**Kick-off: small walking robot for the sound floor**

Our customer is a sound-art studio that builds and tours its own installations. It wants a small two-armed, cable-driven walking robot that plays the floor: tapping with either arm while it stands, and scraping forward when it walks. We will make 20 a year.

What it must do:
- Tap: either arm alone lifts its foot at least 25 mm and drops it, without the robot tipping.
- Walk: at least 30 mm forward a stride, on smooth, dry, level boards.
- Keep time: a tap or a stride at least every 8 seconds, in rooms from 15 to 30 °C.
- Stay quiet: the audience should hear the feet and not the drive.

What it must fit:
- The touring case has a cell of 170 x 100 x 120 mm (length, width, height) for each robot, standing, with its tether laid outside.
- The boards are thin and tuned, so the robot may weigh 15 g at most.
- The studio's controller stays off the robot. It gives 19 V and about 34 W over two separate current-controlled outputs, and it can read the voltage on each. The tether to it is one metre long. The robot carries no payload.

Visitors stay behind a rail. The touring crew has hand tools and no workshop, and must be able to renew any worn part at the venue within an hour.

The aim is 300 euros each, labour included. The maker is a small model-making workshop. At this volume there is no money for moulds or dies, and one person assembles each robot by hand, so hours at the bench count as much as material.

The designer's answer:

**What can pull without being heard**

The brief asks for two motions: one arm lifting alone, and both arms moving the robot. One hinge per arm can do both if the elbow is rigid. The open question is what pulls the cable. Two micro servos would take about 4 g of my 15, and their gears would be heard. Winches at the controller would need a metre of sheathed cable, far too stiff for a robot this light to drag. So the cable itself becomes the motor: nickel-titanium wire that shortens when a current heats it. It needs only thin copper behind it.

Each arm gets one hairpin of 0.15 mm wire, looped over a hook on the arm, with two legs running over the shoulder and down behind a post. A leg of about 130 mm shortens 3.9 mm at 3 %. Thicker wire would be stronger, but the post can't take it. The legs pass about 19 mm from the post's lower socket, so the rated 3.1 N a leg bends the 2.5 mm dowel with 2 x 3.1 x 19 = 118 N mm, or 77 MPa. Bamboo breaks at about 150, so it stands that and a blocked arm's 97. A 0.25 mm wire pulls 2.8 times as hard and would break it.

**Standing, tapping and dragging**

The frame is a flat truss leaning at 38.5° on three rear feet. A post rises from each top corner, and the arms reach forward to two rubber pads 141 mm ahead of the rear feet. An upright frame with its feet under the shoulders would be shorter, but its pads would carry only about an eighth of the weight, 12 mN, and hold 10 mN at a friction of 0.8. The rear feet would drag with 13. Leaning, the robot has its weight about 50 mm ahead of the rear feet. Of 98 mN (10 g) the pads then carry 35 and hold 28. The rear feet, dipped in PTFE paint (friction 0.15), drag with about 10 and the tether with 3.

When one arm taps, the other pad and the rear feet are the support. Two tin split shot low on the truss keep the weight about 5 mm inside that triangle. Without them it would lie about 1 mm from the tipping line.

Walking uses a fast stroke and a slow one. A hard pulse opens both shoulders 30° in 0.05 s. In that time a free fall would lower the frame about 12 mm (½ x 9.81 x 0.05²), while the pads swing up 54 mm about the shoulders. The arms' kick pushes the frame down further, so I count on only 5 mm of clear air. The pads land ahead, the wires cool, and an elastic on each arm closes the shoulder and draws the frame after it.

**Torque at the shoulder**

At 30° the elastic pulls 0.34 N on a lever of up to 28 mm, and the arm's weight adds 0.7 N mm: about 10 N mm in all. Two legs at 2.4 N, the wire's lasting limit of 138 MPa, give 12 N mm on a lever of 2.5 mm. Friction on the saddle uses most of the difference.

Closing is tighter. The elastic gives 0.216 N x 30 mm = 6.5 N mm at rest. Pad load and drag take about 2, which leaves 4.5 N mm, or 0.75 N in each leg at a lever of 3.0 mm. Saddle friction lets about 0.6 N of that reach the arm, just what stretching the cool wire takes, so full closing isn't shown. A stronger elastic would overload the hot wire; the saddle's friction must come down.

The lift of 30° uses 1.4 mm of wire, and I estimate another 1.3 mm lost to the give of post, truss and leads. A bigger lever would eat into the 1.2 mm left in reserve. Yet the wire wants bends of 50 diameters, a radius of 7.5 mm. Behind the post there is room for that, in two bell-shaped guides. On the arm there isn't, so the saddle has a radius of 3.6 mm with its centre 1.2 mm ahead of the pin. That gives 24 diameters on a lever that a concentric saddle would reach only with about 18.

The bearing is a 1.2 mm steel pin through a 3 mm tongue in a fork. Ball bearings would cost more and wouldn't fit a knuckle of this size. The tongue resting on the fork's sloping floor is the closed stop. There is no open stop, since one would block a hot wire; the controller ends the lift.

**Few hours, no tools**

Cost and bench time decide the truss. Glued from sticks, it would need a jig and nine joints. Laser-cut from 4 mm acrylic, it is one piece with both post mortises already in place. Mortises 3 mm wide and a centre toe of 1.6 mm stay above the smallest slot and web our laser holds in this sheet, 2.2 and 1.1 mm.

Posts, arms and shins are sawn from one bamboo dowel. The fittings between them have blind sockets, guides and grooves that would take many set-ups to mill, so they are printed in a clear, heat-resistant resin; the wire over them reaches about 90 °C. Only the post sockets are handed. Knuckles, collars and elbows serve both sides. Posts and arms end in 45° wedges that bed in vees, so the knuckles and elbows line themselves up without a jig. Holes for pins are drilled after printing. Bells and saddle grooves are polished and painted with PTFE.

Muscle wire, brass crimp tubes, copper wire, latex band, tape and shot are bought. Solder would heat the muscle wire and spoil its training, so the links are crimped. Four copper leads of 0.2 mm run from the links to the truss, where seven turns round a bar take the pull. The left outer lead pulls along its bar and could slip, so a drop of glue locks it. Three of them then pass a second wrap, which keeps the tether's tug off the first.

**From bare truss to first stroke**

The shot go on first, then post sockets, root pins, posts and knuckles. Each arm is built aside with its collar loose. It is then pinned on dry, and only the pin's head is glued, so the bearing stays clean. Next come the hairpin, the elastic, the crimps and the wraps. Last, with the wire cold, the collar is drawn forward with 1.5 N and locked with a glue that a debonder releases.

For service, the crew cuts off the hairpin below its links, unwinds a turn of copper for new crimps and sets the collar again. The elastic's knots are never glued, but spare band must be stretched for a day beforehand. Epoxy would hold a worn pad for good, so the pads are to be stuck on with the collar's glue; the model still has epoxy there. The crew peels the tape off the left shin if that pad is the worn one, cuts the pad off, clears the shin's end with debonder and sticks on a new pad. A new left pad is strapped with fresh tape.

**Against the brief**

- Case: met. It stands 145 x 80 x 102 mm over pads, elbows and shoulders, in a cell of 170 x 100 x 120.
- Mass: met, about 10 g of the 15 allowed.
- Supply: met. Wire and tether are 16 ohms, so 0.9 A needs 14.4 V of the 19. Two arms draw 1.8 A, about 34 W from the rail.
- Tap height: met by geometry. Opening 20° lifts the sole 34 mm, and 25 is asked. The drop is missed: the foot sinks with the cooling wire, in 2 s or more. The arm needs a release that lets the foot fall free of the wire, which is still to be worked out.
- Tapping without tipping: to be tested; the 5 mm margin is a static one.
- Stride: to be tested. I estimate 45 to 50 mm.
- Pace from 15 to 30 °C: to be tested. I expect 2 to 5 s of cooling. The pulse ends on the wire's change of resistance and not on a fixed time, so a cold room gets a longer pulse.
- Quiet drive: to be tested. There is no motor or gear on the robot.
- Repair within an hour: to be tested for the hairpin, the elastics, the paint and the pads. For a pad I estimate 5 minutes to cut it off, 15 for the debonder and 10 to stick on the new one and let it set, 30 in all. Missed for a worn knuckle, which is fixed with epoxy. Before release, the limbs need a joint that the crew can undo, without play that eats into the wire's 1.2 mm reserve. That joint is still to be worked out, and the model doesn't have it yet.
- Cost: not costed, so 300 euros isn't shown. Bench hours and prices must be added up. The one-piece truss, the single dowel size, the shared fittings and the absence of moulds serve it.

Some weak spots stay open. The saddle bends the wire at half the radius it wants, and the wire works close to its lasting limit, so the hairpin is a wearing part, whose life must be tested. No closing margin is shown, and an elastic that slackens must be retied. If the paint on the rear feet wears through, the robot may stop advancing, so the coat's life needs a test too. Bearing play of 0.06 mm over the 3 mm tongue lets the foot wander about 2.5 mm to each side, which a wider tongue and fork must reduce. The post socket's tenon comes close to the resin's strength if an arm is blocked; I estimate 42 of 45 MPa, to be tested once the tenon is thickened. With both shoulders thrown past 52°, one shot touches the floor and props the truss, so the throw must be kept below that.

design.py (build123d, millimetres) builds the pieces and their assembly, and ends with product, the parts list, where each made piece names the folder of its shop programs. Its other words: bodies: what moves as one, the first standing still; joins: how the copies of a body hold; joints: a tree, each at 0 in the pose drawn; stops: copies that meet at the end of a range; springs: their two ends; cables: drawn only; order: each copy with the way it comes from, and how far; show: about six seconds of the product at work; in_place: wound, tied or threaded where it sits; yearly: how many are made in a year; spec: the ratings, loads, sizes and flows of such a product; drives: what moves each axis; tools: tool points with their payload.

FILE: design.py
import functools
import math

from build123d import *


# Corvoid, a two-armed walker. A leaning acrylic truss stands on three feet and carries two posts, and on each
# post an arm is hinged. A black hairpin of shape-memory wire runs from a hook on the arm over the hinge and
# down behind the post, where two copper leads hold it and feed it. Heated, it opens the shoulder; as it cools,
# a white elastic tie closes the shoulder onto its stop. One arm alone lifts its foot and taps.
# Both together walk, by a quick stroke and a slow one: a hard pulse opens the shoulders 30 degrees in 0.05 s, where the truss
# needs 0.085 s to sink as far, so the pads fly forward 5 mm or more above the floor. They land, grip, and drag the truss after
# them while the wires cool, 45 to 50 mm a stride. On a smooth, dry floor the soft rubber pads (friction 0.8) bear a third of the
# weight and hold 28 mN; the PTFE-painted rear feet (0.15) drag with 11 mN and the metre of tether with 3. Worn to 0.6 and 0.2, it still walks.
# The robot's own axes: x to its right, y forward, z up.
RIGHT, LEFT = 1, -1
SIDES = (RIGHT, LEFT)

# Truss, in its own plane: x across, y from the feet to the top blocks
SHEET = 4.0
TRUSS_LEAN = 38.5  # from the floor
TRUSS_LENGTH = 85.0
BAR = 2.3  # width of struts, diagonals and crossbar
FOOT_X = 30.7  # middle of an outer foot
CROSSBAR_Y = 25.0
DIAGONAL_LEVEL = 2.6  # a diagonal's width, measured along the crossbar
TOE, TOE_TAPER = 1.6, 20.0  # the centre foot's tip, wider than 1.1 for the laser
BLOCK_X, BLOCK_WIDTH, BLOCK_LENGTH = 29.5, 7.4, 8.5
MORTISE_WIDTH, MORTISE_LENGTH = 3.0, 4.2  # long for a strong tenon, and wider than 2.2 for the laser
ROOT_Y = 80.5  # mortise and root pin
ROOT_DEPTH = 2.0  # of the root pin, from the upper face where the socket sits, whatever the sheet's true thickness

# Limb
DOWEL = 2.5
POST_RAKE, POST_TILT = 2.0, 4.0  # backward, inward
SPLAY = 4.0  # each arm points outward
POST_SPAN = 47.5  # root pin to shoulder pin
ARM_SPAN = 102.0  # shoulder pin to knee
SHIN_SPAN = 36.5  # knee to sole
KNEE_BEND = 50.0
LIFT, THROW = 30.0, 55.0  # how far a stride's pulse holds a shoulder open, and how far the thrown arm may swing on
TAP_LIFT = 20.0
STROKE, TAP_STROKE, COOLING = 0.05, 0.15, 2.0  # seconds from the stop to either lift, and back
SUPPLY_VOLTS, PULSE_AMPS = 19, 0.9
PAD_D, PAD_THICK = 2.7, 1.5
TAPE_THICK, TAPE_FROM, TAPE_TO, TAPE_WRAP = 0.1, 0.3, 4.5, 140.0  # white tape straps the left pad to the front of its shin; heights above the sole
SLIP_COAT = 0.02  # air-drying PTFE paint on the rear feet, saddles, bells and bearings

# Printed fittings
SLEEVE, SLEEVE_ROUND = 4.8, 0.4  # and the blend on its rim
BORE = DOWEL + 0.1  # glue gap
LEAD_IN = 0.3  # at the mouths of sockets and pin holes and on pins and tenons
SOCKET_FLOOR = 0.8
WEDGE_TIP, WEDGE_ROOM = 0.9, 0.1  # posts and arms end in two flats at 45 degrees, which clock them in their sockets
ROOT_SOCKET = (4.5, 10.2)  # from the root pin: floor, mouth
POST_SOCKET = (5.3, 11.5)  # from the shoulder pin: closed end, mouth
ARM_SOCKET = (4.5, 10.2)
ELBOW_SOCKET = (1.5, 7.5)  # from the knee: floor, mouth
TENON_PLAY = 0.2
TENON, TENON_LENGTH = MORTISE_WIDTH - TENON_PLAY, MORTISE_LENGTH - TENON_PLAY
TENON_ROOT = 1.5  # radius from the tenon's front into the sleeve, on the side that the wires put in tension
MORTISE_BEVEL = TENON_ROOT - TENON_PLAY / 2  # room for that radius, under the sleeve
HEEL, HEEL_WIDTH, HEEL_THICK, HEEL_TOP = 3.2, 3.4, 1.2, 4.3  # behind the root pin, and how far up the sleeve
TONGUE, FORK_GAP, FORK_WIDTH = 3.0, 3.2, 5.0
EAR, TONGUE_DEPTH = 1.8, 3.4  # the fork's radius round the pin, and the tongue from top to bottom
FORK_FRONT, FORK_FOOT, FORK_TAPER = 1.4, 3.6, 2.3  # its front and width where it runs into the sleeve, and the height of that taper
# The wire lies on a saddle of the tongue. Its centre is ahead of the pin, so that it curves at 24 wire diameters within the knuckle's small height
SADDLE, SADDLE_Y, SADDLE_Z = 3.6, 1.2, -0.2  # radius of its grooves, and centre; it stands higher than the ears
SADDLE_NOSE, SADDLE_TAIL = -30.0, 140.0  # from the arm's upper side toward the back
TAIL_ROOM, TAIL_ROOM_FRONT, HUB_ROOM = 3.6, 0.5, 2.0  # in the fork: the tail's radius and its end ahead of the pin, the hub's radius
GROOVE_X, GROOVE_FLOOR, GROOVE_WIDTH, GROOVE_DEPTH = 1.0, 0.3, 0.7, 0.2
RELIEF = 0.7  # off the front of the post's sleeve, so that only the stop meets the arm
GUIDE_D, GUIDE_WEB = 2.5, 1.2
GUIDE_X, GUIDE_OFFSET, GUIDE_ROOT = 1.35, 3.2, 2.7  # the tubes' axes, and how far out the knuckle's body carries them
GUIDE_BORE, ARM_MOUTH = 0.8, 1.6  # an arm guide's bore widens from the saddle to its mouth, and never touches the wire
# In a post guide the wire turns toward its wrap over a bell of 50 wire diameters
BELL_RADIUS, BELL_IN, BELL_OUT = 7.5, 20.0, 35.0  # and its angles above and below the waist
BELL_X, BELL_OFFSET = 1.2, 2.4  # its axis
BELL_WEB, BELL_WEB_DEPTH = 4.2, 2.1  # closes the crease between the guides and the post's sleeve
BELL_SLOT, BELL_SPLAY = 1.0, 10.0  # it is a slot that points between the outer and the inner wrap
POST_GUIDE, ARM_GUIDE = (0.6, 9.0), (0.6, 7.5)  # from the shoulder pin
COLLAR_AT, COLLAR_LENGTH = 56.5, 5.8  # the collar is the wire's tensioner: it slides along the arm until it is locked
HOOK_AT, HOOK_D = 2.6, 2.5  # from the collar's rear end
CAP_UNDER, CAP_THICK, CAP_WIDTH, CAP_NOSE, CAP_ROUND = 3.3, 0.8, 2.9, 2.9, 0.5

# Pins of black steel wire
PIN = 1.2
PIN_HOLE, BEARING = 1.25, 1.3  # drilled; the tongue's bearing has room for its coat
SHOULDER_PIN_PROUD = 2.7
PIN_HEAD, PIN_HEAD_THICK = 2.0, 0.5  # on the far side of each shoulder
ROOT_PIN_SHANK, ROOT_PIN_LEG, ROOT_PIN_BEND, ROOT_PIN_RADIUS = 9.6, 3.0, 45.0, 2.0
ROOT_PIN_CLOCK = {RIGHT: 20.0, LEFT: -35.0}

# Muscle wire, links and copper leads
MUSCLE = 0.15
COPPER = 0.2  # stretched 5 % before it is rigged, after which it yields at 5.8 N
LASTING_PULL, RATED_PULL = 2.4, 3.1  # newtons a leg: 138 MPa, and the wire's rating
LINK_AT = {(RIGHT, "outer"): 61, (RIGHT, "inner"): 60, (LEFT, "outer"): 68, (LEFT, "inner"): 57}  # below the bells
LINK_TUBE, LINK_WALL, LINK_LENGTH = 1.0, 0.25, 2.0  # a crimp for each knotted joint
LINK_GAP = 0.1  # between its pinched walls, less than either wire, so that the brass closes round them
LINK_WIDTH, LINK_THICK, LINK_PITCH = 1.25, 2 * LINK_WALL + LINK_GAP, 0.24  # as pinched
WIRE_END, BIGHT = 3.0, 0.4  # what stands out of a link, the muscle wire's end below and the copper's fold above; and the width of that fold
TWIST_TURNS, TWIST_PITCH = 3, 1.2  # the copper's end, round its own lead below the link
WRAP_TURNS, WRAP_PITCH, WRAP_LIFT = 7, 0.24, 0.12  # laid evenly
WRAP_INNER_X, WRAP_OUTER_X, WRAP_STRUT_Y, WRAP_TOE_Y = 6.3, 28.5, 27.5, 21.5

# Return ties of bare latex, each stretched for a day, then tied at twice its free length and set with a gauge to 22 gf (0.216 N), which grows to
# 0.34 N at 30 degrees. Friction on the PTFE paint (0.1) is 4 % in the bearing, 6 % in the bell, and over the saddle 26 % at rest and 19 % at 30 degrees.
# After carrying and dragging truss and tether, a tie leaves 44 MPa at least to stretch the cooling wire behind the post, and 35 on the arm; one that has
# lost a tenth still closes the shoulder (38 against the preset's 35), and is then tied anew. At 30 degrees the hot wire bears 122 MPa behind the post
# and 136 on the arm; a throw asks 125 to 140 for a hundredth of a second
TIE_WIDTH, TIE_THICK, TIE_TURNS, KNOT = 1.5, 0.2, 2, 2.0
TIE_ON_ARM = 30.5
TIE_ON_POST = {RIGHT: (36.4, DOWEL), LEFT: (41.5, SLEEVE)}  # below the shoulder pin, and what it is tied round
ARM_TAIL = {RIGHT: [(0, 1.5), (0.3, 3), (-1.8, 5), (-8.5, 6.8)], LEFT: [(0, 1.5), (1.4, 3), (4.2, 5.1), (5.7, 5.3)]}
POST_TAIL = {RIGHT: [(0, -0.3), (4.5, 1.3), (9.5, 4)], LEFT: []}

# Hub: two split shot, pinched and then locked with glue, load the rear feet
SHOT, SHOT_FLATS, SHOT_SLIT = 7.2, 6.6, 0.2
RIBS, RIB_PITCH, RIB_WIDTH, RIB_DEPTH = 3, 0.9, 0.3, 0.1
SHOT_EAR, SHOT_EAR_REACH, SHOT_EAR_GAP, SHOT_EAR_ROUND = 3.4, 5.3, 1.4, 0.6
SHOT_ON_BAR, SHOT_IN_CROTCH = (5.6, 0.3), (10.4, 2.6)  # along the diagonal, above the underside
SHOT_ROLL = 25.0

BLOCK_Y = TRUSS_LENGTH - BLOCK_LENGTH
BLOCK_OUTER, BLOCK_INNER = BLOCK_X + BLOCK_WIDTH / 2, BLOCK_X - BLOCK_WIDTH / 2
STRUT_ANGLE = math.degrees(math.atan2(BLOCK_OUTER - BAR / 2 - FOOT_X, BLOCK_Y))
DIAGONAL_ANGLE = math.degrees(math.atan2(BLOCK_INNER + DIAGONAL_LEVEL / 2, BLOCK_Y - CROSSBAR_Y))
WIRE_LIFT = SLIP_COAT + MUSCLE / 2  # of the wire's middle above what it lies on
WIRE_RADIUS, WIRE_BEND, RIM = SADDLE + WIRE_LIFT, BELL_RADIUS + WIRE_LIFT, SADDLE + GROOVE_DEPTH
BELL_WAIST = POST_GUIDE[1] - BELL_RADIUS * math.sin(math.radians(BELL_OUT))  # below the shoulder pin
WEDGE_LENGTH = (DOWEL - WEDGE_TIP) / 2
SHOULDER_PIN = FORK_WIDTH + SHOULDER_PIN_PROUD
POST_LENGTH = POST_SPAN - ROOT_SOCKET[0] - POST_SOCKET[0] - SOCKET_FLOOR
ARM_LENGTH = ARM_SPAN - ARM_SOCKET[0] - SOCKET_FLOOR - ELBOW_SOCKET[0]
SHIN_LENGTH = SHIN_SPAN - ELBOW_SOCKET[0] - PAD_THICK
RUNS = list(LINK_AT)
ON_BASE = (Align.CENTER, Align.CENTER, Align.MIN)
FROM_EDGE = (Align.CENTER, Align.MIN)


def sin(angle):
    return math.sin(math.radians(angle))


def cos(angle):
    return math.cos(math.radians(angle))


def spot(frame, x=0.0, y=0.0, z=0.0):
    return (frame * Pos(x, y, z)).position


def way(frame, x, y, z):
    return (spot(frame, x, y, z) - spot(frame)).normalized()


# Frames, from the rear feet out to the front ones
ROBOT = Rot(0, 0, 180)
TRUSS = ROBOT * Rot(TRUSS_LEAN, 0, 0)
ALONG_Y = Rot(-90, 0, 0)


def strut(side):
    return Pos(side * FOOT_X, 0, 0) * Rot(0, 0, -side * STRUT_ANGLE)


def diagonal(side):
    return Pos(0, CROSSBAR_Y, 0) * Rot(0, 0, -side * DIAGONAL_ANGLE)


def root(side):
    return TRUSS * Pos(side * BLOCK_X, ROOT_Y, SHEET - ROOT_DEPTH)


def root_pin(side):
    return root(side) * Rot(ROOT_PIN_CLOCK[side], 0, 0) * Rot(0, 90 - side * 90, 0) * Pos(BLOCK_WIDTH / 2, 0, 0)


def post_lean(side):
    return Rot(POST_RAKE - TRUSS_LEAN, 0, 0) * Rot(0, -side * POST_TILT, 0) * Rot(0, 0, -side * SPLAY)


def shoulder(side):
    return root(side) * post_lean(side) * Pos(0, 0, POST_SPAN)


def resting_droop():
    """The arm's angle below the square of its post at which the pad lies on the floor."""
    low, high = 20.0, 60.0
    while high - low > 1e-4:
        droop = (low + high) / 2
        sole = shoulder(RIGHT) * Rot(-droop, 0, 0) * Pos(0, ARM_SPAN, 0) * Rot(-KNEE_BEND, 0, 0) * Pos(0, SHIN_SPAN, 0)
        above = sole.position.Z > PAD_D / 2 * math.sqrt(1 - way(sole, 0, 1, 0).Z ** 2)
        low, high = (droop, high) if above else (low, droop)
    return low


DROOP = resting_droop()


def arm(side):
    return shoulder(side) * Rot(-DROOP, 0, 0)


def knee(side):
    return arm(side) * Pos(0, ARM_SPAN, 0)


def shin(side):
    return knee(side) * Rot(-KNEE_BEND, 0, 0)


# The way of the wires
def run_side(side, run):
    return side if run == "outer" else -side


def guide_corner(side, run):
    """Where the straight length from the wrap, which touches the bell, would meet the bell's axis."""
    waist = shoulder(side) * Pos(run_side(side, run) * BELL_X, -BELL_OFFSET, -BELL_WAIST)
    pull = spot(waist.inverse() * TRUSS * LEAD_WRAPS[side, run], *turns()[0])
    out, down = math.hypot(pull.X, pull.Y) - GUIDE_BORE / 2 - BELL_RADIUS, -pull.Z
    turn = math.atan2(out, down) + math.asin(WIRE_BEND / math.hypot(out, down))
    return spot(waist, 0, 0, (GUIDE_BORE / 2 - WIRE_LIFT) / math.tan(turn) - WIRE_BEND * math.tan(turn / 2))


def on_saddle(angle, hand):
    """In the right or left groove, in the arm's frame; the angle rises from the arm's upper side toward the back."""
    return Vector(hand * GROOVE_X, SADDLE_Y - WIRE_RADIUS * sin(angle), SADDLE_Z + WIRE_RADIUS * cos(angle))


def wrap_angle(lift):
    """How far round the saddle the wire leaves for its bell."""
    to_bell = spot(Rot(DROOP - lift, 0, 0), 0, -BELL_OFFSET - GUIDE_BORE / 2 - BELL_RADIUS, -BELL_WAIST) - Vector(0, SADDLE_Y, SADDLE_Z)
    return math.degrees(math.atan2(-to_bell.Y, to_bell.Z) - math.acos((WIRE_RADIUS + WIRE_BEND) / to_bell.length)) % 360


def lever(lift):
    """Of the wire about the shoulder pin."""
    return WIRE_RADIUS - SADDLE_Y * sin(wrap_angle(lift)) + SADDLE_Z * cos(wrap_angle(lift))


def turns():
    """The corners of a wrap, round a bar that runs along y."""
    x, low, high = BAR / 2 + WRAP_LIFT, -WRAP_LIFT, SHEET + WRAP_LIFT
    corners = [(x, high), (x, low), (-x, low), (-x, high)] * WRAP_TURNS + [(0, high)]
    return [Vector(u, WRAP_PITCH * (k - 2 * WRAP_TURNS) / 4, w) for k, (u, w) in enumerate(corners)]


def on_crossbar(x):
    return Pos(x, CROSSBAR_Y, 0) * Rot(0, 0, -90)


def on_strut(side):
    return strut(side) * Pos(0, WRAP_STRUT_Y, 0)


# Three leads pull square to the crossbar, so that their turns hold without glue. The left outer lead pulls along its strut,
# where friction alone wouldn't keep it: a drop of glue locks it, and bears 0.4 MPa when the arm is blocked
LEAD_WRAPS = {(RIGHT, "outer"): on_crossbar(WRAP_OUTER_X), (RIGHT, "inner"): on_crossbar(WRAP_INNER_X),
              (LEFT, "outer"): on_strut(LEFT) * Rot(0, 0, 180), (LEFT, "inner"): on_crossbar(-WRAP_INNER_X)}
TETHER_WRAPS = {(RIGHT, "outer"): on_strut(RIGHT), (LEFT, "outer"): on_crossbar(-WRAP_OUTER_X), (RIGHT, "inner"): Pos(0, WRAP_TOE_Y, 0) * Rot(0, 0, 180)}


def link(side, run):
    """A link's frame: z points down the wire, toward the wrap."""
    down = (spot(TRUSS * LEAD_WRAPS[side, run], *turns()[0]) - guide_corner(side, run)).normalized()
    return Plane(guide_corner(side, run) + down * LINK_AT[side, run], x_dir=down.cross(Vector(0, 1, 0)).cross(down), z_dir=down).location


def knot_reach(round_d):
    return round_d / 2 + KNOT / 2


def post_knot(side):
    return shoulder(side) * Pos(0, 0, -TIE_ON_POST[side][0])


def arm_knot(side):
    return arm(side) * Pos(0, TIE_ON_ARM, 0)


def tie_ends(side):
    return spot(post_knot(side), 0, knot_reach(TIE_ON_POST[side][1]), 0), spot(arm_knot(side), 0, 0, -knot_reach(DOWEL))


def tie(side):
    low, high = tie_ends(side)
    return Plane(low, x_dir=way(shoulder(side), 1, 0, 0), z_dir=high - low).location


# Pieces
def truss_outline():
    with BuildSketch() as outline:
        Polygon((FOOT_X - BAR / 2, 0), (FOOT_X + BAR / 2, 0), (BLOCK_OUTER, BLOCK_Y), (BLOCK_OUTER - BAR, BLOCK_Y), align=None)
        Polygon((-DIAGONAL_LEVEL / 2, CROSSBAR_Y), (DIAGONAL_LEVEL / 2, CROSSBAR_Y), (BLOCK_INNER + DIAGONAL_LEVEL, BLOCK_Y), (BLOCK_INNER, BLOCK_Y), align=None)
        with Locations((BLOCK_X, BLOCK_Y)):
            Rectangle(BLOCK_WIDTH, BLOCK_LENGTH, align=FROM_EDGE)
        with Locations((BLOCK_X, ROOT_Y)):
            Rectangle(MORTISE_WIDTH, MORTISE_LENGTH, mode=Mode.SUBTRACT)
        mirror(about=Plane.YZ)
        with Locations((0, CROSSBAR_Y)):
            Rectangle(2 * FOOT_X, BAR)
        Polygon((-TOE / 2, 0), (TOE / 2, 0), (BAR / 2, TOE_TAPER), (BAR / 2, CROSSBAR_Y), (-BAR / 2, CROSSBAR_Y), (-BAR / 2, TOE_TAPER), align=None)
    return outline.sketch


def make_truss():
    outline = truss_outline()
    with BuildPart() as truss:
        extrude(outline, SHEET, dir=(0, 0, 1))
        upper_edges = truss.faces().sort_by(Axis.Z)[-1].edges()
        chamfer(upper_edges.filter_by(Axis.X).filter_by_position(Axis.Y, ROOT_Y, ROOT_Y + MORTISE_LENGTH), MORTISE_BEVEL)
        with Locations(*[Plane((side * BLOCK_OUTER, ROOT_Y, SHEET - ROOT_DEPTH), z_dir=(side, 0, 0)) for side in SIDES]):
            CounterSinkHole(PIN_HOLE / 2, PIN_HOLE / 2 + LEAD_IN, depth=BLOCK_WIDTH, counter_sink_angle=90)
    return truss.part


def socket_room(floor, mouth, wedge=True):
    """The room for a dowel, along z, with its lead-in. Pushed home, a wedge's flats bed in the vee without play, and its tip stays free."""
    bottom = floor - WEDGE_ROOM * wedge
    with BuildPart() as room:
        with BuildSketch(Plane.XZ):
            Polygon((0, bottom), (BORE / 2, bottom), (BORE / 2, mouth - LEAD_IN), (BORE / 2 + LEAD_IN, mouth), (0, mouth), align=None)
        revolve(axis=Axis.Z)
        if wedge:
            with BuildSketch(Plane.XZ):
                with Locations((0, floor - WEDGE_TIP / 2)):
                    Polygon((0, 0), (BORE, 0), (BORE, BORE), align=None)
                    Polygon((0, 0), (-BORE, BORE), (-BORE, 0), align=None)
            extrude(amount=BORE, both=True, mode=Mode.SUBTRACT)
    return room.part


def sleeve(start, mouth):
    """The outside of a socket, along z, with its rim blended."""
    with BuildPart() as body:
        with Locations((0, 0, start)):
            Cylinder(SLEEVE / 2, mouth - start, align=ON_BASE)
        fillet(body.edges().sort_by(Axis.Z)[-1], SLEEVE_ROUND)
    return body.part


@functools.cache
def make_right_post_socket():
    """In the truss's directions, about the root pin. Sleeve and heel sit flat on the block. The wires tip the post backward:
    the heel presses on the block, the pin holds the square tenon down and the mortise keeps it upright; glue only fills the play.
    The tenon bends with each stroke, so its front runs into the sleeve with a radius."""
    lean = TRUSS_LEAN - POST_RAKE
    up = lambda forward, high: (high * sin(lean) + forward * cos(lean), high * cos(lean) - forward * sin(lean))
    outside, room = sleeve(0, ROOT_SOCKET[1]), socket_room(*ROOT_SOCKET)
    with BuildPart() as socket:
        with Locations(post_lean(RIGHT)):
            add(outside)
        split(bisect_by=Plane.XY.offset(ROOT_DEPTH))
        with BuildSketch(Plane.YZ):
            Polygon((-HEEL, ROOT_DEPTH), (TENON_LENGTH / 2, ROOT_DEPTH), up(0, HEEL_TOP), up(-SLEEVE / 2 + LEAD_IN, HEEL_TOP), (-HEEL, ROOT_DEPTH + HEEL_THICK), align=None)
        extrude(amount=HEEL_WIDTH / 2, both=True)
        with BuildSketch(Plane.XY.offset(ROOT_DEPTH)):
            Rectangle(TENON, TENON_LENGTH)
        extrude(amount=-SHEET)
        seat = socket.faces().filter_by(Plane.XY).sort_by(Axis.Z)[1]
        fillet(seat.inner_wires()[0].edges().sort_by(Axis.Y)[-1], TENON_ROOT)
        chamfer(socket.faces().sort_by(Axis.Z)[0].edges(), LEAD_IN)
        with Locations(Plane.YZ.offset(TENON / 2)):
            CounterSinkHole(PIN_HOLE / 2, PIN_HOLE / 2 + LEAD_IN, depth=TENON, counter_sink_angle=90)
        with Locations(post_lean(RIGHT)):
            add(room, mode=Mode.SUBTRACT)
    return socket.part


def make_left_post_socket():
    right = make_right_post_socket()
    with BuildPart() as socket:
        mirror(right, about=Plane.YZ)
    return socket.part


def guide_section():
    """Two guide tubes on the web that joins them to their knuckle."""
    with BuildSketch() as section:
        with Locations((0, GUIDE_OFFSET)):
            Rectangle(2 * GUIDE_X, GUIDE_WEB, align=(Align.CENTER, Align.MAX))
            with GridLocations(2 * GUIDE_X, 0, 2, 1):
                Circle(GUIDE_D / 2)
    return section.sketch


def bell(hand):
    """The wire's way through a post guide: a slot whose back wall is the bell."""
    axis, waist = Pos(hand * BELL_X, -BELL_OFFSET, 0), (GUIDE_BORE / 2, -BELL_WAIST)
    with BuildPart() as way_through:
        with BuildSketch(axis * Plane.XZ.location):
            with BuildLine():
                above, below = JernArc(waist, (0, 1), BELL_RADIUS, -BELL_IN), JernArc(waist, (0, -1), BELL_RADIUS, BELL_OUT)
                Polyline(above @ 1, ((above @ 1).X, 0), (0, 0), (0, -POST_GUIDE[1]), below @ 1)
            make_face()
        revolve(axis=Axis(axis.position, (0, 0, 1)))
        with BuildSketch(axis * Rot(0, 0, hand * BELL_SPLAY)):
            with Locations((0, -GUIDE_D / 2)):
                SlotCenterToCenter(GUIDE_D, BELL_SLOT, rotation=90)
        extrude(amount=-POST_SOCKET[1], mode=Mode.INTERSECT)
    return way_through.part


def arm_bore(hand):
    """The wire's way through an arm guide: a cone from the saddle's crest to the middle of the mouth."""
    throat, mouth = Vector(hand * GROOVE_X, ARM_GUIDE[0], SADDLE_Z + WIRE_RADIUS), Vector(hand * GUIDE_X, ARM_GUIDE[1], GUIDE_OFFSET)
    with BuildPart() as bore:
        with Locations(Plane((throat + mouth) / 2, z_dir=mouth - throat)):
            Cone(GUIDE_BORE / 2, ARM_MOUTH / 2, (mouth - throat).length + LEAD_IN)
    return bore.part


def make_post_knuckle():
    """About the shoulder pin; the post comes from below. The fork's ears hold the pin, and its sloping floor is the arm's stop."""
    guides, outside, room = guide_section(), sleeve(*POST_SOCKET), socket_room(POST_SOCKET[0] + SOCKET_FLOOR, POST_SOCKET[1])
    bores = [bell(hand) for hand in SIDES]
    with BuildPart() as knuckle:
        with BuildSketch(Plane.YZ):
            Circle(EAR)
            Polygon((EAR, 0), (-EAR, 0), (-GUIDE_ROOT, -POST_GUIDE[0]), (-GUIDE_ROOT, -POST_SOCKET[0]), (FORK_FRONT, -POST_SOCKET[0]), align=None)
        extrude(amount=FORK_WIDTH / 2, both=True)
        with BuildSketch(Plane.XZ):
            with Locations((FORK_WIDTH / 2, -POST_SOCKET[0])):
                Polygon((0, 0), (0, FORK_TAPER), ((FORK_FOOT - FORK_WIDTH) / 2, 0), align=None)
            mirror(about=Plane.YZ)
        extrude(amount=SLEEVE, both=True, mode=Mode.SUBTRACT)
        with Locations(Rot(180, 0, 0)):
            add(outside)
        with BuildSketch(Plane.YZ):
            with Locations((SLEEVE / 2, -POST_SOCKET[0])):
                Polygon((0, 0), (-RELIEF, 0), (0, -RELIEF), align=None)
        extrude(amount=SLEEVE / 2, both=True, mode=Mode.SUBTRACT)
        with BuildSketch(Plane((0, 0, -POST_GUIDE[0]), x_dir=(1, 0, 0), z_dir=(0, 0, -1))):
            add(guides)
            with Locations((0, GUIDE_OFFSET)):
                Rectangle(BELL_WEB, BELL_WEB_DEPTH, align=(Align.CENTER, Align.MAX))
        extrude(amount=POST_GUIDE[1] - POST_GUIDE[0])
        with BuildSketch(Plane.YZ):
            Circle(TAIL_ROOM)
            with Locations((TAIL_ROOM_FRONT, 0)):
                Rectangle(TAIL_ROOM, 2 * TAIL_ROOM, align=(Align.MIN, Align.CENTER), mode=Mode.SUBTRACT)
            Circle(HUB_ROOM)
            with Locations(Rot(0, 0, -DROOP)):
                Rectangle(ARM_SOCKET[0], TONGUE_DEPTH, align=(Align.MIN, Align.CENTER))
        extrude(amount=FORK_GAP / 2, both=True, mode=Mode.SUBTRACT)
        with Locations(Plane((-FORK_WIDTH / 2, 0, 0), z_dir=(-1, 0, 0))):
            CounterSinkHole(PIN_HOLE / 2, PIN_HOLE / 2 + LEAD_IN, depth=FORK_WIDTH, counter_sink_angle=90)
        add(bores, mode=Mode.SUBTRACT)
        with Locations(Rot(180, 0, 0)):
            add(room, mode=Mode.SUBTRACT)
    return knuckle.part


def make_arm_knuckle():
    """About the shoulder pin; the arm leaves along y. The tongue runs on the pin, and its saddle has a groove for each leg of the wire."""
    guides, outside, room = guide_section(), sleeve(*ARM_SOCKET), socket_room(ARM_SOCKET[0] + SOCKET_FLOOR, ARM_SOCKET[1])
    bores, centre = [arm_bore(hand) for hand in SIDES], Pos(0, SADDLE_Y, SADDLE_Z)
    with BuildPart() as knuckle:
        with BuildSketch(Plane.YZ):
            Circle(TONGUE_DEPTH / 2)
            Rectangle(ARM_SOCKET[0], TONGUE_DEPTH, align=(Align.MIN, Align.CENTER))
            with Locations((ARM_GUIDE[0], 0)):
                Rectangle(ARM_SOCKET[0] - ARM_GUIDE[0], GUIDE_ROOT, align=(Align.MIN, Align.MIN))
        extrude(amount=TONGUE / 2, both=True)
        with Locations(ALONG_Y):
            add(outside)
        with BuildSketch(Plane.XZ.offset(-ARM_GUIDE[1])):
            add(guides)
        extrude(amount=ARM_GUIDE[1] - ARM_GUIDE[0])
        add(bores, mode=Mode.SUBTRACT)
        with BuildSketch(centre * Rot(90 + SADDLE_NOSE, 0, 0)):
            Rectangle(TONGUE, RIM, align=FROM_EDGE)
            with Locations((0, RIM)), GridLocations(2 * GROOVE_X, 0, 2, 1):
                Polygon((-GROOVE_WIDTH / 2, 0), (-GROOVE_FLOOR / 2, -GROOVE_DEPTH), (GROOVE_FLOOR / 2, -GROOVE_DEPTH), (GROOVE_WIDTH / 2, 0), align=None, mode=Mode.SUBTRACT)
        revolve(axis=Axis(centre.position, (1, 0, 0)), revolution_arc=SADDLE_TAIL - SADDLE_NOSE)
        with Locations(Plane((-TONGUE / 2, 0, 0), z_dir=(-1, 0, 0))):
            CounterSinkHole(BEARING / 2, BEARING / 2 + LEAD_IN, depth=TONGUE, counter_sink_angle=90)
        with Locations(ALONG_Y):
            add(room, mode=Mode.SUBTRACT)
    return knuckle.part


def make_hook_collar():
    """Along y from its rear end. The wire turns round the post, under the pointed cap."""
    half = CAP_WIDTH / 2
    with BuildPart() as collar:
        with Locations(ALONG_Y):
            Cylinder(SLEEVE / 2, COLLAR_LENGTH, align=ON_BASE)
        fillet(collar.edges().filter_by(GeomType.CIRCLE), SLEEVE_ROUND)
        with Locations((0, HOOK_AT, 0)):
            Cylinder(HOOK_D / 2, CAP_UNDER, align=ON_BASE)
        with BuildSketch(Plane((0, HOOK_AT, CAP_UNDER))):
            with BuildLine():
                ThreePointArc((-half, 0), (0, -half), (half, 0))
                TangentArc((half, 0), (0, CAP_NOSE), tangent=(0, 1))
                TangentArc((-half, 0), (0, CAP_NOSE), tangent=(0, 1))
            make_face()
        extrude(amount=CAP_THICK, dir=(0, 0, 1))
        fillet(collar.faces().sort_by(Axis.Z)[-1].edges(), CAP_ROUND)
        with Locations(ALONG_Y):
            Cylinder(BORE / 2, COLLAR_LENGTH, align=ON_BASE, mode=Mode.SUBTRACT)
        chamfer(collar.edges().filter_by(GeomType.CIRCLE).filter_by(lambda edge: math.isclose(edge.radius, BORE / 2)), LEAD_IN)
    return collar.part


def make_elbow():
    """About the knee; the arm comes along y. A straight facet joins the two sleeves."""
    to_arm, to_shin = Rot(90, 0, 0), Rot(-KNEE_BEND, 0, 0) * ALONG_Y
    outside, arm_room, shin_room = sleeve(*ELBOW_SOCKET), socket_room(*ELBOW_SOCKET), socket_room(*ELBOW_SOCKET, wedge=False)
    with BuildPart() as elbow:
        with BuildSketch(ALONG_Y * Pos(0, 0, -ELBOW_SOCKET[0]), to_shin * Pos(0, 0, ELBOW_SOCKET[0])):
            Circle(SLEEVE / 2)
        loft(ruled=True)
        with Locations(to_arm, to_shin):
            add(outside)
        with Locations(to_arm):
            add(arm_room, mode=Mode.SUBTRACT)
        with Locations(to_shin):
            add(shin_room, mode=Mode.SUBTRACT)
    return elbow.part


def rod(d, length):
    with BuildPart() as stock:
        with BuildSketch():
            Circle(d / 2)
        extrude(amount=length)
    return stock.part


def wedged_dowel(length):
    """The wedges of both ends lie in one plane."""
    with BuildPart() as dowel:
        Cylinder(DOWEL / 2, length, align=ON_BASE)
        with BuildSketch(Plane.XZ):
            Rectangle(DOWEL + 2 * LEAD_IN, length, align=FROM_EDGE)
            chamfer(vertices(), WEDGE_LENGTH + LEAD_IN)
        extrude(amount=DOWEL, both=True, mode=Mode.INTERSECT)
    return dowel.part


def make_post():
    return wedged_dowel(POST_LENGTH)


def make_arm():
    return wedged_dowel(ARM_LENGTH)


def make_shin():
    return rod(DOWEL, SHIN_LENGTH)


def make_foot_pad():
    return rod(PAD_D, PAD_THICK)


def make_pad_tape():
    """About the sole, with z up the shin; it lies on the pad's rim and steps in onto the dowel."""
    inside = [(PAD_D / 2, TAPE_FROM), (PAD_D / 2, PAD_THICK), (DOWEL / 2, PAD_THICK + LEAD_IN), (DOWEL / 2, TAPE_TO)]
    with BuildPart() as tape:
        with BuildSketch(Plane.YZ.rotated((0, 0, -TAPE_WRAP / 2))):
            Polygon(*reversed(inside), *[(r + TAPE_THICK, z) for r, z in inside], align=None)
        revolve(axis=Axis.Z, revolution_arc=TAPE_WRAP)
    return tape.part


def make_shoulder_pin():
    """It goes in dry. Only the underside of its head is glued, in the ear's countersink, so that no glue passes through the bearing."""
    with BuildPart() as pin:
        Cylinder(PIN / 2, SHOULDER_PIN, align=ON_BASE)
        with BuildSketch():
            Circle(PIN_HEAD / 2)
        extrude(amount=-PIN_HEAD_THICK)
        ends = pin.edges().sort_by(Axis.Z)
        chamfer([ends[0], ends[-1]], LEAD_IN)
    return pin.part


def make_root_pin():
    """The shank lies along -x; the bent leg is its head and handle."""
    with BuildPart() as pin:
        with BuildLine() as path:
            Line((-ROOT_PIN_SHANK, 0), (0, 0))
            bend = JernArc((0, 0), (1, 0), ROOT_PIN_RADIUS, ROOT_PIN_BEND)
            PolarLine(bend @ 1, ROOT_PIN_LEG, ROOT_PIN_BEND)
        with BuildSketch(Plane.YZ.offset(-ROOT_PIN_SHANK)):
            Circle(PIN / 2)
        sweep(path=path.line)
        chamfer(pin.faces().filter_by(GeomType.PLANE).edges(), LEAD_IN)
    return pin.part


def make_muscle_loop():
    """The half of the hairpin that moves with the arm: from the saddle's crest straight through both guides and round the hook."""
    hook, height = COLLAR_AT + HOOK_AT, CAP_UNDER - WIRE_LIFT
    leg = lambda hand: [on_saddle(0, hand), Vector(hand * GUIDE_X, hook - HOOK_D, height), Vector(hand * GUIDE_X, hook, height)]
    start, corner, end = leg(RIGHT)
    with BuildPart() as loop:
        with BuildLine() as path:
            FilletPolyline(leg(RIGHT), radius=hook)
            ThreePointArc(end, (0, hook + GUIDE_X, height), leg(LEFT)[-1])
            FilletPolyline(leg(LEFT), radius=hook)
        with BuildSketch(Plane(start, z_dir=corner - start)):
            Circle(MUSCLE / 2)
        sweep(path=path.line)
    return loop.part


def muscle_legs(side):
    """The half of the hairpin that stays with the post: from the saddle over both bells down to the links."""
    home = shoulder(side).inverse()
    with BuildPart() as legs:
        for run in ("outer", "inner"):
            start, corner = spot(home * arm(side), *on_saddle(wrap_angle(0), run_side(side, run))), spot(home, *guide_corner(side, run))
            with BuildLine() as path:
                FilletPolyline(start, corner, spot(home * link(side, run), 0, 0, LINK_LENGTH / 2 + WIRE_END), radius=WIRE_BEND)
            with BuildSketch(Plane(start, z_dir=corner - start)):
                Circle(MUSCLE / 2)
            sweep(path=path.line)
    return legs.part


def make_right_muscle_legs():
    return muscle_legs(RIGHT)


def make_left_muscle_legs():
    return muscle_legs(LEFT)


def make_link():
    """A short tube, pinched shut on the straight muscle wire, whose oxide is sanded off there, and on both strands of the bared, folded copper."""
    with BuildPart() as crimp:
        with BuildSketch():
            with Locations((LINK_PITCH, 0)):
                SlotOverall(LINK_WIDTH, LINK_THICK)
            Circle(MUSCLE / 2, mode=Mode.SUBTRACT)
            with Locations((LINK_PITCH, 0), (2 * LINK_PITCH, 0)):
                Circle(COPPER / 2, mode=Mode.SUBTRACT)
        extrude(amount=LINK_LENGTH / 2, both=True)
    return crimp.part


def copper_wire(points):
    with BuildPart() as wire:
        with BuildLine() as path:
            FilletPolyline(points, radius=WRAP_LIFT)
        with BuildSketch(Plane(points[0], z_dir=points[1] - points[0])):
            Circle(COPPER / 2)
        sweep(path=path.line)
    return wire.part


def lead(side, run):
    """One length of copper: its twisted end, the fold that passes through the link, the taut run, and the wrap that takes the pull."""
    at_link, clear, taut = TRUSS.inverse() * link(side, run), LINK_LENGTH / 2 + LINK_PITCH, 2 * LINK_PITCH
    twist = [(taut - LINK_PITCH * cos(angle), LINK_PITCH * sin(angle), clear + TWIST_PITCH * angle / 360) for angle in range(360 * TWIST_TURNS, -1, -60)]
    fold = [(LINK_PITCH, 0, -clear), (taut, 0, -clear - WIRE_END), (taut + BIGHT, 0, -clear - WIRE_END), (taut, 0, -clear), (taut, 0, clear + TWIST_TURNS * TWIST_PITCH)]
    return copper_wire([*(spot(at_link, *point) for point in twist + fold), *(spot(LEAD_WRAPS[side, run], *corner) for corner in turns())])


def make_right_outer_lead():
    return lead(RIGHT, "outer")


def make_right_inner_lead():
    return lead(RIGHT, "inner")


def make_left_outer_lead():
    return lead(LEFT, "outer")


def make_left_inner_lead():
    return lead(LEFT, "inner")


def make_tether_wrap():
    """Further turns of one lead, which keep the tether's pull off the wrap that holds the muscle wire."""
    return copper_wire(turns())


def tie_section(layers=1):
    with BuildSketch() as section:
        SlotOverall(TIE_WIDTH, layers * TIE_THICK)
    return section.sketch


def knot(round_d, axis, lump, tail):
    """The turns of elastic about the axis, the knot, and the tail that is left on."""
    section, layers = tie_section(), tie_section(TIE_TURNS)
    with BuildPart() as turn:
        with BuildSketch(Plane((round_d / 2 + TIE_TURNS * TIE_THICK / 2, 0, 0), x_dir=axis.direction, z_dir=axis.direction.cross(Vector(1, 0, 0)))):
            add(layers)
        revolve(axis=axis)
        with Locations(lump):
            Sphere(KNOT / 2)
        if tail:
            with BuildLine():
                path = Spline([(0, y, z) for y, z in tail])
            with BuildSketch(Plane(path @ 0, x_dir=(1, 0, 0), z_dir=path % 0)):
                add(section)
            sweep(path=path)
    return turn.part


def knot_on_post(side):
    round_d = TIE_ON_POST[side][1]
    return knot(round_d, Axis.Z, (0, knot_reach(round_d), 0), [(knot_reach(round_d) + y, z) for y, z in POST_TAIL[side]])


def make_right_post_knot():
    return knot_on_post(RIGHT)


def make_left_post_knot():
    return knot_on_post(LEFT)


def make_right_arm_knot():
    return knot(DOWEL, Axis.Y, (0, 0, -knot_reach(DOWEL)), ARM_TAIL[RIGHT])


def make_left_arm_knot():
    return knot(DOWEL, Axis.Y, (0, 0, -knot_reach(DOWEL)), ARM_TAIL[LEFT])


def return_tie(side):
    """The stretched length from knot to knot."""
    low, high = tie_ends(side)
    section = tie_section()
    with BuildPart() as span:
        extrude(section, (high - low).length)
        with Locations((0, 0, 0), (0, 0, (high - low).length)):
            Sphere(KNOT / 2, rotation=(90, 0, 0), mode=Mode.SUBTRACT)
    return span.part


def make_right_return_tie():
    return return_tie(RIGHT)


def make_left_return_tie():
    return return_tie(LEFT)


def split_shot(mouth, floor):
    """Removable split shot as the pliers leave it: two ribbed flats, the mouth above and the ears below."""
    with BuildPart() as shot:
        Sphere(SHOT / 2)
        with Locations((0, 0, -SHOT_EAR_REACH)):
            Cylinder(SHOT_EAR / 2, SHOT_EAR_REACH, align=ON_BASE)
        fillet(shot.edges().sort_by(Axis.Z)[0], SHOT_EAR_ROUND)
        Box(SHOT_FLATS, 2 * SHOT, 2 * SHOT, mode=Mode.INTERSECT)
        with GridLocations(SHOT_FLATS, 0, 2, 1), Locations(*[(0, 0, RIB_PITCH * (k - (RIBS - 1) / 2)) for k in range(RIBS)]):
            Box(2 * RIB_DEPTH, SHOT, RIB_WIDTH, mode=Mode.SUBTRACT)
        with Locations((0, 0, floor)):
            Box(mouth, 2 * SHOT, SHOT, align=ON_BASE, mode=Mode.SUBTRACT)
        with BuildSketch(Plane.XZ):
            Polygon((0, -SHOT / 2), (-SHOT_EAR_GAP / 2, -SHOT_EAR_REACH), (SHOT_EAR_GAP / 2, -SHOT_EAR_REACH), align=None)
        extrude(amount=SHOT_EAR, both=True, mode=Mode.SUBTRACT)
    return shot.part


def make_pinched_shot():
    return split_shot(BAR, -SHOT_ON_BAR[1])


def make_closed_shot():
    return split_shot(SHOT_SLIT, 0)

if __name__ == "__main__":
    post, arm_dowel, shin_dowel, pad = make_post(), make_arm(), make_shin(), make_foot_pad()
    post_knuckle, arm_knuckle, collar, elbow = make_post_knuckle(), make_arm_knuckle(), make_hook_collar(), make_elbow()
    bent_pin, shoulder_pin, muscle_loop, crimp, wrap = make_root_pin(), make_shoulder_pin(), make_muscle_loop(), make_link(), make_tether_wrap()
    assembly = Compound(children=[
        TRUSS * make_truss(),  # Truss-1
        TRUSS * diagonal(RIGHT) * Pos(0, *SHOT_ON_BAR) * make_pinched_shot(),  # Pinched shot-1
        TRUSS * diagonal(LEFT) * Pos(BAR / 2 + SHOT_FLATS / 2, *SHOT_IN_CROTCH) * Rot(-SHOT_ROLL, 0, 0) * make_closed_shot(),  # Closed shot-1
        root(RIGHT) * make_right_post_socket(),  # Right post socket-1
        root(LEFT) * make_left_post_socket(),  # Left post socket-1
        *[root_pin(s) * bent_pin for s in SIDES],  # Root pin
        *[root(s) * post_lean(s) * Pos(0, 0, ROOT_SOCKET[0]) * post for s in SIDES],  # Post
        *[shoulder(s) * post_knuckle for s in SIDES],  # Post knuckle
        *[arm(s) * arm_knuckle for s in SIDES],  # Arm knuckle
        *[shoulder(s) * Pos(-FORK_WIDTH / 2, 0, 0) * Rot(0, 90, 0) * shoulder_pin for s in SIDES],  # Shoulder pin
        *[arm(s) * Pos(0, ARM_SOCKET[0] + SOCKET_FLOOR, 0) * ALONG_Y * arm_dowel for s in SIDES],  # Arm
        *[arm(s) * Pos(0, COLLAR_AT, 0) * collar for s in SIDES],  # Hook collar
        *[knee(s) * elbow for s in SIDES],  # Elbow
        *[shin(s) * Pos(0, ELBOW_SOCKET[0], 0) * ALONG_Y * shin_dowel for s in SIDES],  # Shin
        *[shin(s) * Pos(0, SHIN_SPAN - PAD_THICK, 0) * ALONG_Y * pad for s in SIDES],  # Foot pad
        shin(LEFT) * Pos(0, SHIN_SPAN, 0) * Rot(90, 0, 0) * make_pad_tape(),  # Pad tape-1
        *[arm(s) * muscle_loop for s in SIDES],  # Muscle loop
        shoulder(RIGHT) * make_right_muscle_legs(),  # Right muscle legs-1
        shoulder(LEFT) * make_left_muscle_legs(),  # Left muscle legs-1
        *[link(*run) * crimp for run in RUNS],  # Link
        TRUSS * make_right_outer_lead(),  # Right outer lead-1
        TRUSS * make_right_inner_lead(),  # Right inner lead-1
        TRUSS * make_left_outer_lead(),  # Left outer lead-1
        TRUSS * make_left_inner_lead(),  # Left inner lead-1
        *[TRUSS * place * wrap for place in TETHER_WRAPS.values()],  # Tether wrap
        post_knot(RIGHT) * make_right_post_knot(),  # Right post knot-1
        post_knot(LEFT) * make_left_post_knot(),  # Left post knot-1
        arm_knot(RIGHT) * make_right_arm_knot(),  # Right arm knot-1
        arm_knot(LEFT) * make_left_arm_knot(),  # Left arm knot-1
        tie(RIGHT) * make_right_return_tie(),  # Right return tie-1
        tie(LEFT) * make_left_return_tie(),  # Left return tie-1
    ])

NAME = {RIGHT: "Right", LEFT: "Left"}
COPY = {RIGHT: 1, LEFT: 2}
BODY = {RIGHT: "right arm", LEFT: "left arm"}
JOINT = {RIGHT: "right shoulder", LEFT: "left shoulder"}
TAPED = {RIGHT: [], LEFT: ["Pad tape-1"]}
WRAP_COPIES = [f"Tether wrap-{k + 1}" for k in range(len(TETHER_WRAPS))]
RESIN = {"material": "resin", "finish": "clear"}
WOOD = {"material": "bamboo", "finish": "bamboo"}
STEEL = {"material": "mild steel S235", "finish": "blackened steel"}
# A hairpin is one wire in its own black oxide; it is listed as a loop, legs and two cables over the saddle
MUSCLE_WIRE = {"bought": "Flexinol shape-memory actuator wire 0.15 mm, 70 C, 55 ohm/m, 0.41 A, 3.1 N", "material": "nickel-titanium", "finish": "black paint", "grams": 0.015}
# A lead is one wire that runs on from its link through its wraps to the controller; its slack lengths are listed as cables
MAGNET_WIRE = {"bought": "enamelled copper wire 0.2 mm", "material": "copper", "finish": "copper"}
# A tie is one length of band; it is listed as two knots and a span, all in the section that it has on the reel
ELASTIC = {"bought": "white flat latex elastic band 1.5 x 0.2, 600 % stretch, cut from the reel", "material": "rubber NR", "finish": "#ecebe4 plastic"}
TIN_SHOT = {"material": "tin", "finish": "#2b2a2c paint"}  # dark with tarnish

# The first curl of each of the tether's four leads; the rest of the metre, and its keyed four-way plug at the controller, are left off
TETHER = {
    (RIGHT, "outer"): [(33, 15, 18), (37, 8, 16), (42, 0, 20), (45, -8, 28), (44, -14, 37), (40, -20, 47), (31, -25, 54), (22, -28, 57), (7, -30, 57), (-8, -32, 57), (-19, -33, 58), (-25, -34, 60)],
    (RIGHT, "inner"): [(3, 12, 18), (9, 10, 21), (13, 6, 27), (18, 0, 32), (24, -6, 34), (31, -12, 31), (34, -17, 21), (32, -20, 13), (27, -21, 6), (21, -20, 3), (15, -18, 3), (9, -15, 6), (6, -14, 4), (8, -13, 1)],
    (LEFT, "outer"): [(-30, 14, 19), (-35, 8, 13), (-37, 1, 7), (-32, -3, 5), (-22, 3, 7), (-15, 8, 9)],
    (LEFT, "inner"): [(-6, 14, 19), (-7, 11, 16), (-8, 11, 12), (-5, 6, 8), (-2, -1, 7), (4, -8, 4), (7, -13, 2)]}


def xyz(vector):
    return [round(v, 3) for v in vector]


def copper(points):
    """A slack lead on the frame, which runs smoothly through its points."""
    steps = [(b - a).normalized() for a, b in zip(points, points[1:])]
    headings = [(before + after).normalized() for before, after in zip([steps[0], *steps], [*steps, steps[-1]])]
    return {"d": COPPER, "finish": "copper", "through": [["frame", xyz(p), xyz(h)] for p, h in zip(points, headings)]}


def over_saddle(side, run):
    """The short length of a hairpin's leg that lies in its groove, and winds off it as the shoulder opens."""
    ends = [("frame", wrap_angle(0)), (BODY[side], wrap_angle(THROW)), (BODY[side], 0)]
    return {"d": MUSCLE, "finish": MUSCLE_WIRE["finish"],
            "through": [[body, xyz(spot(arm(side), *on_saddle(angle, run_side(side, run)))), xyz(way(arm(side), 0, cos(angle), sin(angle)))] for body, angle in ends]}


def on_turn(place, corner):
    return spot(TRUSS * place, 0, turns()[corner].Y, SHEET + WRAP_LIFT + COPPER)


def tether(run):
    """From the last turn of a lead's wrap, over to its second wrap if it has one, and away."""
    last, cables = on_turn(LEAD_WRAPS[run], -1), []
    if run in TETHER_WRAPS:
        first = on_turn(TETHER_WRAPS[run], 0)
        cables.append(copper([last, (last + first) / 2 + way(TRUSS, 0, 0, 1) * 3 * COPPER, first]))
        last = on_turn(TETHER_WRAPS[run], -1)
    return [*cables, copper([last, *(spot(ROBOT, *p) for p in TETHER[run])])]


def arm_copies(side):
    return [*(f"{piece}-{COPY[side]}" for piece in ("Arm knuckle", "Arm", "Hook collar", "Elbow", "Shin", "Foot pad", "Muscle loop")), f"{NAME[side]} arm knot-1", *TAPED[side]]


def limb_joins(side):
    n, name = COPY[side], NAME[side]
    glued = [("Post", "Post knuckle"), ("Shoulder pin", "Post knuckle"), ("Arm", "Arm knuckle"), ("Hook collar", "Arm"), ("Elbow", "Arm"), ("Shin", "Elbow"), ("Foot pad", "Shin")]
    joins = [[f"{name} post socket-1", "Truss-1", "glue"], [f"Root pin-{n}", "Truss-1", "glue"], [f"Post-{n}", f"{name} post socket-1", "glue"],
             *([f"{a}-{n}", f"{b}-{n}", "glue"] for a, b in glued),
             [f"{name} post knot-1", "Post-1" if side == RIGHT else "Left post socket-1", "tie"], [f"{name} arm knot-1", f"Arm-{n}", "tie"],
             *([tape, f"{piece}-{n}", "glue"] for tape in TAPED[side] for piece in ("Shin", "Foot pad"))]
    for run in ("outer", "inner"):
        crimp_copy, lead_copy = f"Link-{RUNS.index((side, run)) + 1}", f"{name} {run} lead-1"
        joins += [[crimp_copy, f"{name} muscle legs-1", "crimp"], [crimp_copy, lead_copy, "crimp"], [lead_copy, "Truss-1", "tie"]]
    return joins


def put(copy, frame, heading, travel):
    return {"put": [copy], "from": xyz(way(frame, *heading)), "travel": travel}


def limb_steps(side):
    n, name = COPY[side], NAME[side]
    return [
        put(f"{name} post socket-1", TRUSS, (0, 0, 1), 8),
        put(f"Root pin-{n}", TRUSS, (side, 0, 0), 14),
        put(f"Post-{n}", shoulder(side), (0, 0, 1), 10),
        put(f"Post knuckle-{n}", shoulder(side), (0, 0, 1), 10),
        {"group": BODY[side], "steps": [
            {"put": [f"Arm-{n}"]},
            put(f"Hook collar-{n}", arm(side), (0, 1, 0), 50),
            put(f"Arm knuckle-{n}", arm(side), (0, -1, 0), 10),
            put(f"Elbow-{n}", arm(side), (0, 1, 0), 10),
            put(f"Shin-{n}", shin(side), (0, 1, 0), 10),
            put(f"Foot pad-{n}", shin(side), (0, 1, 0), 5),
            *(put(tape, shin(side), (0, 0, 1), 5) for tape in TAPED[side])]},
        put(f"@{BODY[side]}", shoulder(side), (0, 1, 0), 15),
        put(f"Shoulder pin-{n}", shoulder(side), (-1, 0, 0), 12)]


def rigging_steps(side):
    name = NAME[side]
    # A link is pinched only when its lead lies in it, and the leads need be wound only to within 2 mm. The tension is set last, with
    # the arm on its stop and the wire run in and cold: a gauge on the hook draws the loose collar forward with 1.5 N (0.6 N or 35 MPa in
    # each leg beyond the saddle), the wire turns it upright, and a bead of cyanoacrylate locks it. Debonder frees it to be set again.
    # The knots are not glued, so that a tie can be tied anew. The hairpin is a wearing part: it is cut off below its links, a turn of
    # each wrap gives fresh copper for new links, and saddle, bells and rear feet get a new dab of their paint
    return [
        {"put": [f"Muscle loop-{COPY[side]}", f"{name} muscle legs-1"], "in_place": "threaded"},
        {"put": [f"{name} post knot-1", f"{name} return tie-1", f"{name} arm knot-1"], "in_place": "tied"},
        *(put(f"Link-{RUNS.index((side, run)) + 1}", link(side, run), (0, 0, 1), 6) for run in ("outer", "inner")),
        {"put": [f"{name} outer lead-1", f"{name} inner lead-1"], "in_place": "wound"}]


product = {
    "name": "Muscle-wire walking robot",
    "yearly": 20,
    "pieces": {
        "Truss": {"folder": "truss", "material": "acrylic", "finish": "#4f4130 plastic"},  # smoked and see-through
        "Right post socket": {"folder": "right_post_socket", **RESIN},
        "Left post socket": {"folder": "left_post_socket", **RESIN},
        "Post knuckle": {"folder": "post_knuckle", **RESIN},
        "Arm knuckle": {"folder": "arm_knuckle", **RESIN},
        "Hook collar": {"folder": "hook_collar", **RESIN},
        "Elbow": {"folder": "elbow", **RESIN},
        "Post": {"folder": "post", **WOOD},
        "Arm": {"folder": "arm", **WOOD},
        "Shin": {"folder": "shin", **WOOD},
        "Root pin": {"folder": "root_pin", **STEEL},
        "Shoulder pin": {"folder": "shoulder_pin", **STEEL},
        "Foot pad": {"folder": "foot_pad", "material": "rubber NR", "finish": "#ecebe4 plastic"},
        "Pad tape": {"bought": "white self-adhesive tape 0.1 mm, cut from the roll", "material": "PVC", "finish": "#ecebe4 plastic"},
        "Link": {"bought": f"tinned brass crimp tube {LINK_TUBE:g} x {LINK_LENGTH:g}, wall {LINK_WALL:g}, pinched flat", "material": "brass C260", "finish": "tin", "grams": 0.01},
        "Muscle loop": MUSCLE_WIRE,
        **{f"{NAME[s]} muscle legs": MUSCLE_WIRE for s in SIDES},
        **{f"{NAME[s]} {run} lead": MAGNET_WIRE for s, run in RUNS},
        "Tether wrap": MAGNET_WIRE,
        **{f"{NAME[s]} {part}": ELASTIC for s in SIDES for part in ("post knot", "arm knot", "return tie")},
        "Pinched shot": {"bought": "removable split shot 7 mm, pinched on a bar", **TIN_SHOT, "grams": 1.2},
        "Closed shot": {"bought": "removable split shot 7 mm, pinched shut", **TIN_SHOT, "grams": 1.4},
    },
    "bodies": {"frame": ["Truss-1"], **{BODY[s]: arm_copies(s) for s in SIDES}},
    # Glue is clear epoxy, which fills the gaps and doesn't craze laser-cut acrylic. The pinched shot also grips its bar;
    # one word is given for each join
    "joins": [["Pinched shot-1", "Truss-1", "glue"], ["Closed shot-1", "Truss-1", "glue"],
              *limb_joins(RIGHT), *limb_joins(LEFT), *([copy, "Truss-1", "tie"] for copy in WRAP_COPIES)],
    # At rest the tie holds the tongue on the fork's floor. The controller ends the lift: a stop there would block the hot wire. Should a pulse
    # run on, the wire's whole stroke is spent by 65 degrees, for which the knuckles have room and the tie stretches 340 %. With both shoulders
    # past 52 degrees the pinched shot props the truss
    "joints": [{"name": JOINT[s], "type": "hinge", "on": "frame", "moves": BODY[s], "at": xyz(spot(arm(s))), "axis": xyz(way(arm(s), 1, 0, 0)), "range": [0, THROW]} for s in SIDES],
    "stops": [{"joint": JOINT[s], "at": 0, "between": [f"Arm knuckle-{COPY[s]}", f"Post knuckle-{COPY[s]}"]} for s in SIDES],
    # Both legs of a hairpin pull on the saddle, with a lever of 3 mm at rest and 2.5 at 30 degrees. That lift takes 2.8 mm of each leg's 3.9 mm stroke:
    # 1.42 for the turn, and 1.32 for the give of post, truss, wire and lead (0.85 mm a newton, from the preset's 0.6 N to 2.15 N).
    # The wire's surface is strained 2 % by that stroke, and 2 % more on the saddle or 1 % in the bell
    "drives": [{"joint": JOINT[s], "by": [f"{NAME[s]} muscle legs-1", f"Muscle loop-{COPY[s]}"],
                "rated": round(2 * LASTING_PULL * lever(LIFT) / 1000, 4), "peak": round(2 * RATED_PULL * lever(LIFT) / 1000, 4), "speed": LIFT / STROKE} for s in SIDES],
    "springs": [{"copy": f"{NAME[s]} return tie-1", "from": ["frame", xyz(tie_ends(s)[0])], "to": [BODY[s], xyz(tie_ends(s)[1])]} for s in SIDES],
    "tools": [{"on": f"Foot pad-{COPY[s]}", "at": xyz(spot(shin(s), 0, SHIN_SPAN, 0)), "payload_kg": 0} for s in SIDES],
    # One rail: 19 V, 1.8 A at most, in the flock's controller off the robot, which has a 0.9 A current source for each arm. The robot carries no circuit.
    # Right hairpin, 15 ohms: source, tether (1.1 ohms there and back), right outer lead, link, wire, link, right inner lead, tether, return: 15 V in all.
    # Left hairpin: the same, by the two left leads. Each lead has wraps of its own.
    # The wire is its own sensor: the controller ends a stride's pulse when the resistance has fallen by 11.5 %, at 2.8 mm. From 15 C that takes 0.21 s
    # and 9.3 J a metre (6.8 to warm the wire, 2 to transform it, 0.5 lost), and less from a warm one. A timer of its own cuts off at 0.25 s, only if that signal fails.
    # A tap needs no throw: 0.6 A until the resistance has fallen by 9 %, which takes 0.5 s at most, with the timer at 0.6 s.
    # The next pulse waits until the resistance has come back, 2 to 5 s. A blocked arm draws 3.9 N a leg, which leads, post and wire bear as a mishap.
    # The switch in the 19 V line is the stop: the wires cool and the ties set the feet down.
    # The robot has no brake, encoder or fan.
    "cables": [*(over_saddle(*run) for run in RUNS), *(cable for run in RUNS for cable in tether(run))],
    "order": [
        {"put": ["Truss-1"]},
        put("Pinched shot-1", TRUSS, (0, 0, -1), 10),
        put("Closed shot-1", TRUSS, (0, 1, 0), 60),
        *limb_steps(RIGHT), *limb_steps(LEFT), *rigging_steps(RIGHT), *rigging_steps(LEFT),
        {"put": WRAP_COPIES, "in_place": "wound"}],
    "show": [{"move": {JOINT[s]: angle for s in sides}, "seconds": seconds}
             for sides, lift, stroke in (((RIGHT,), TAP_LIFT, TAP_STROKE), ((LEFT,), TAP_LIFT, TAP_STROKE), (SIDES, LIFT, STROKE))
             for angle, seconds in ((lift, stroke), (0, COOLING))],
    "spec": {"grams": 10, "volts": SUPPLY_VOLTS, "watts": round(len(SIDES) * SUPPLY_VOLTS * PULSE_AMPS)},
}
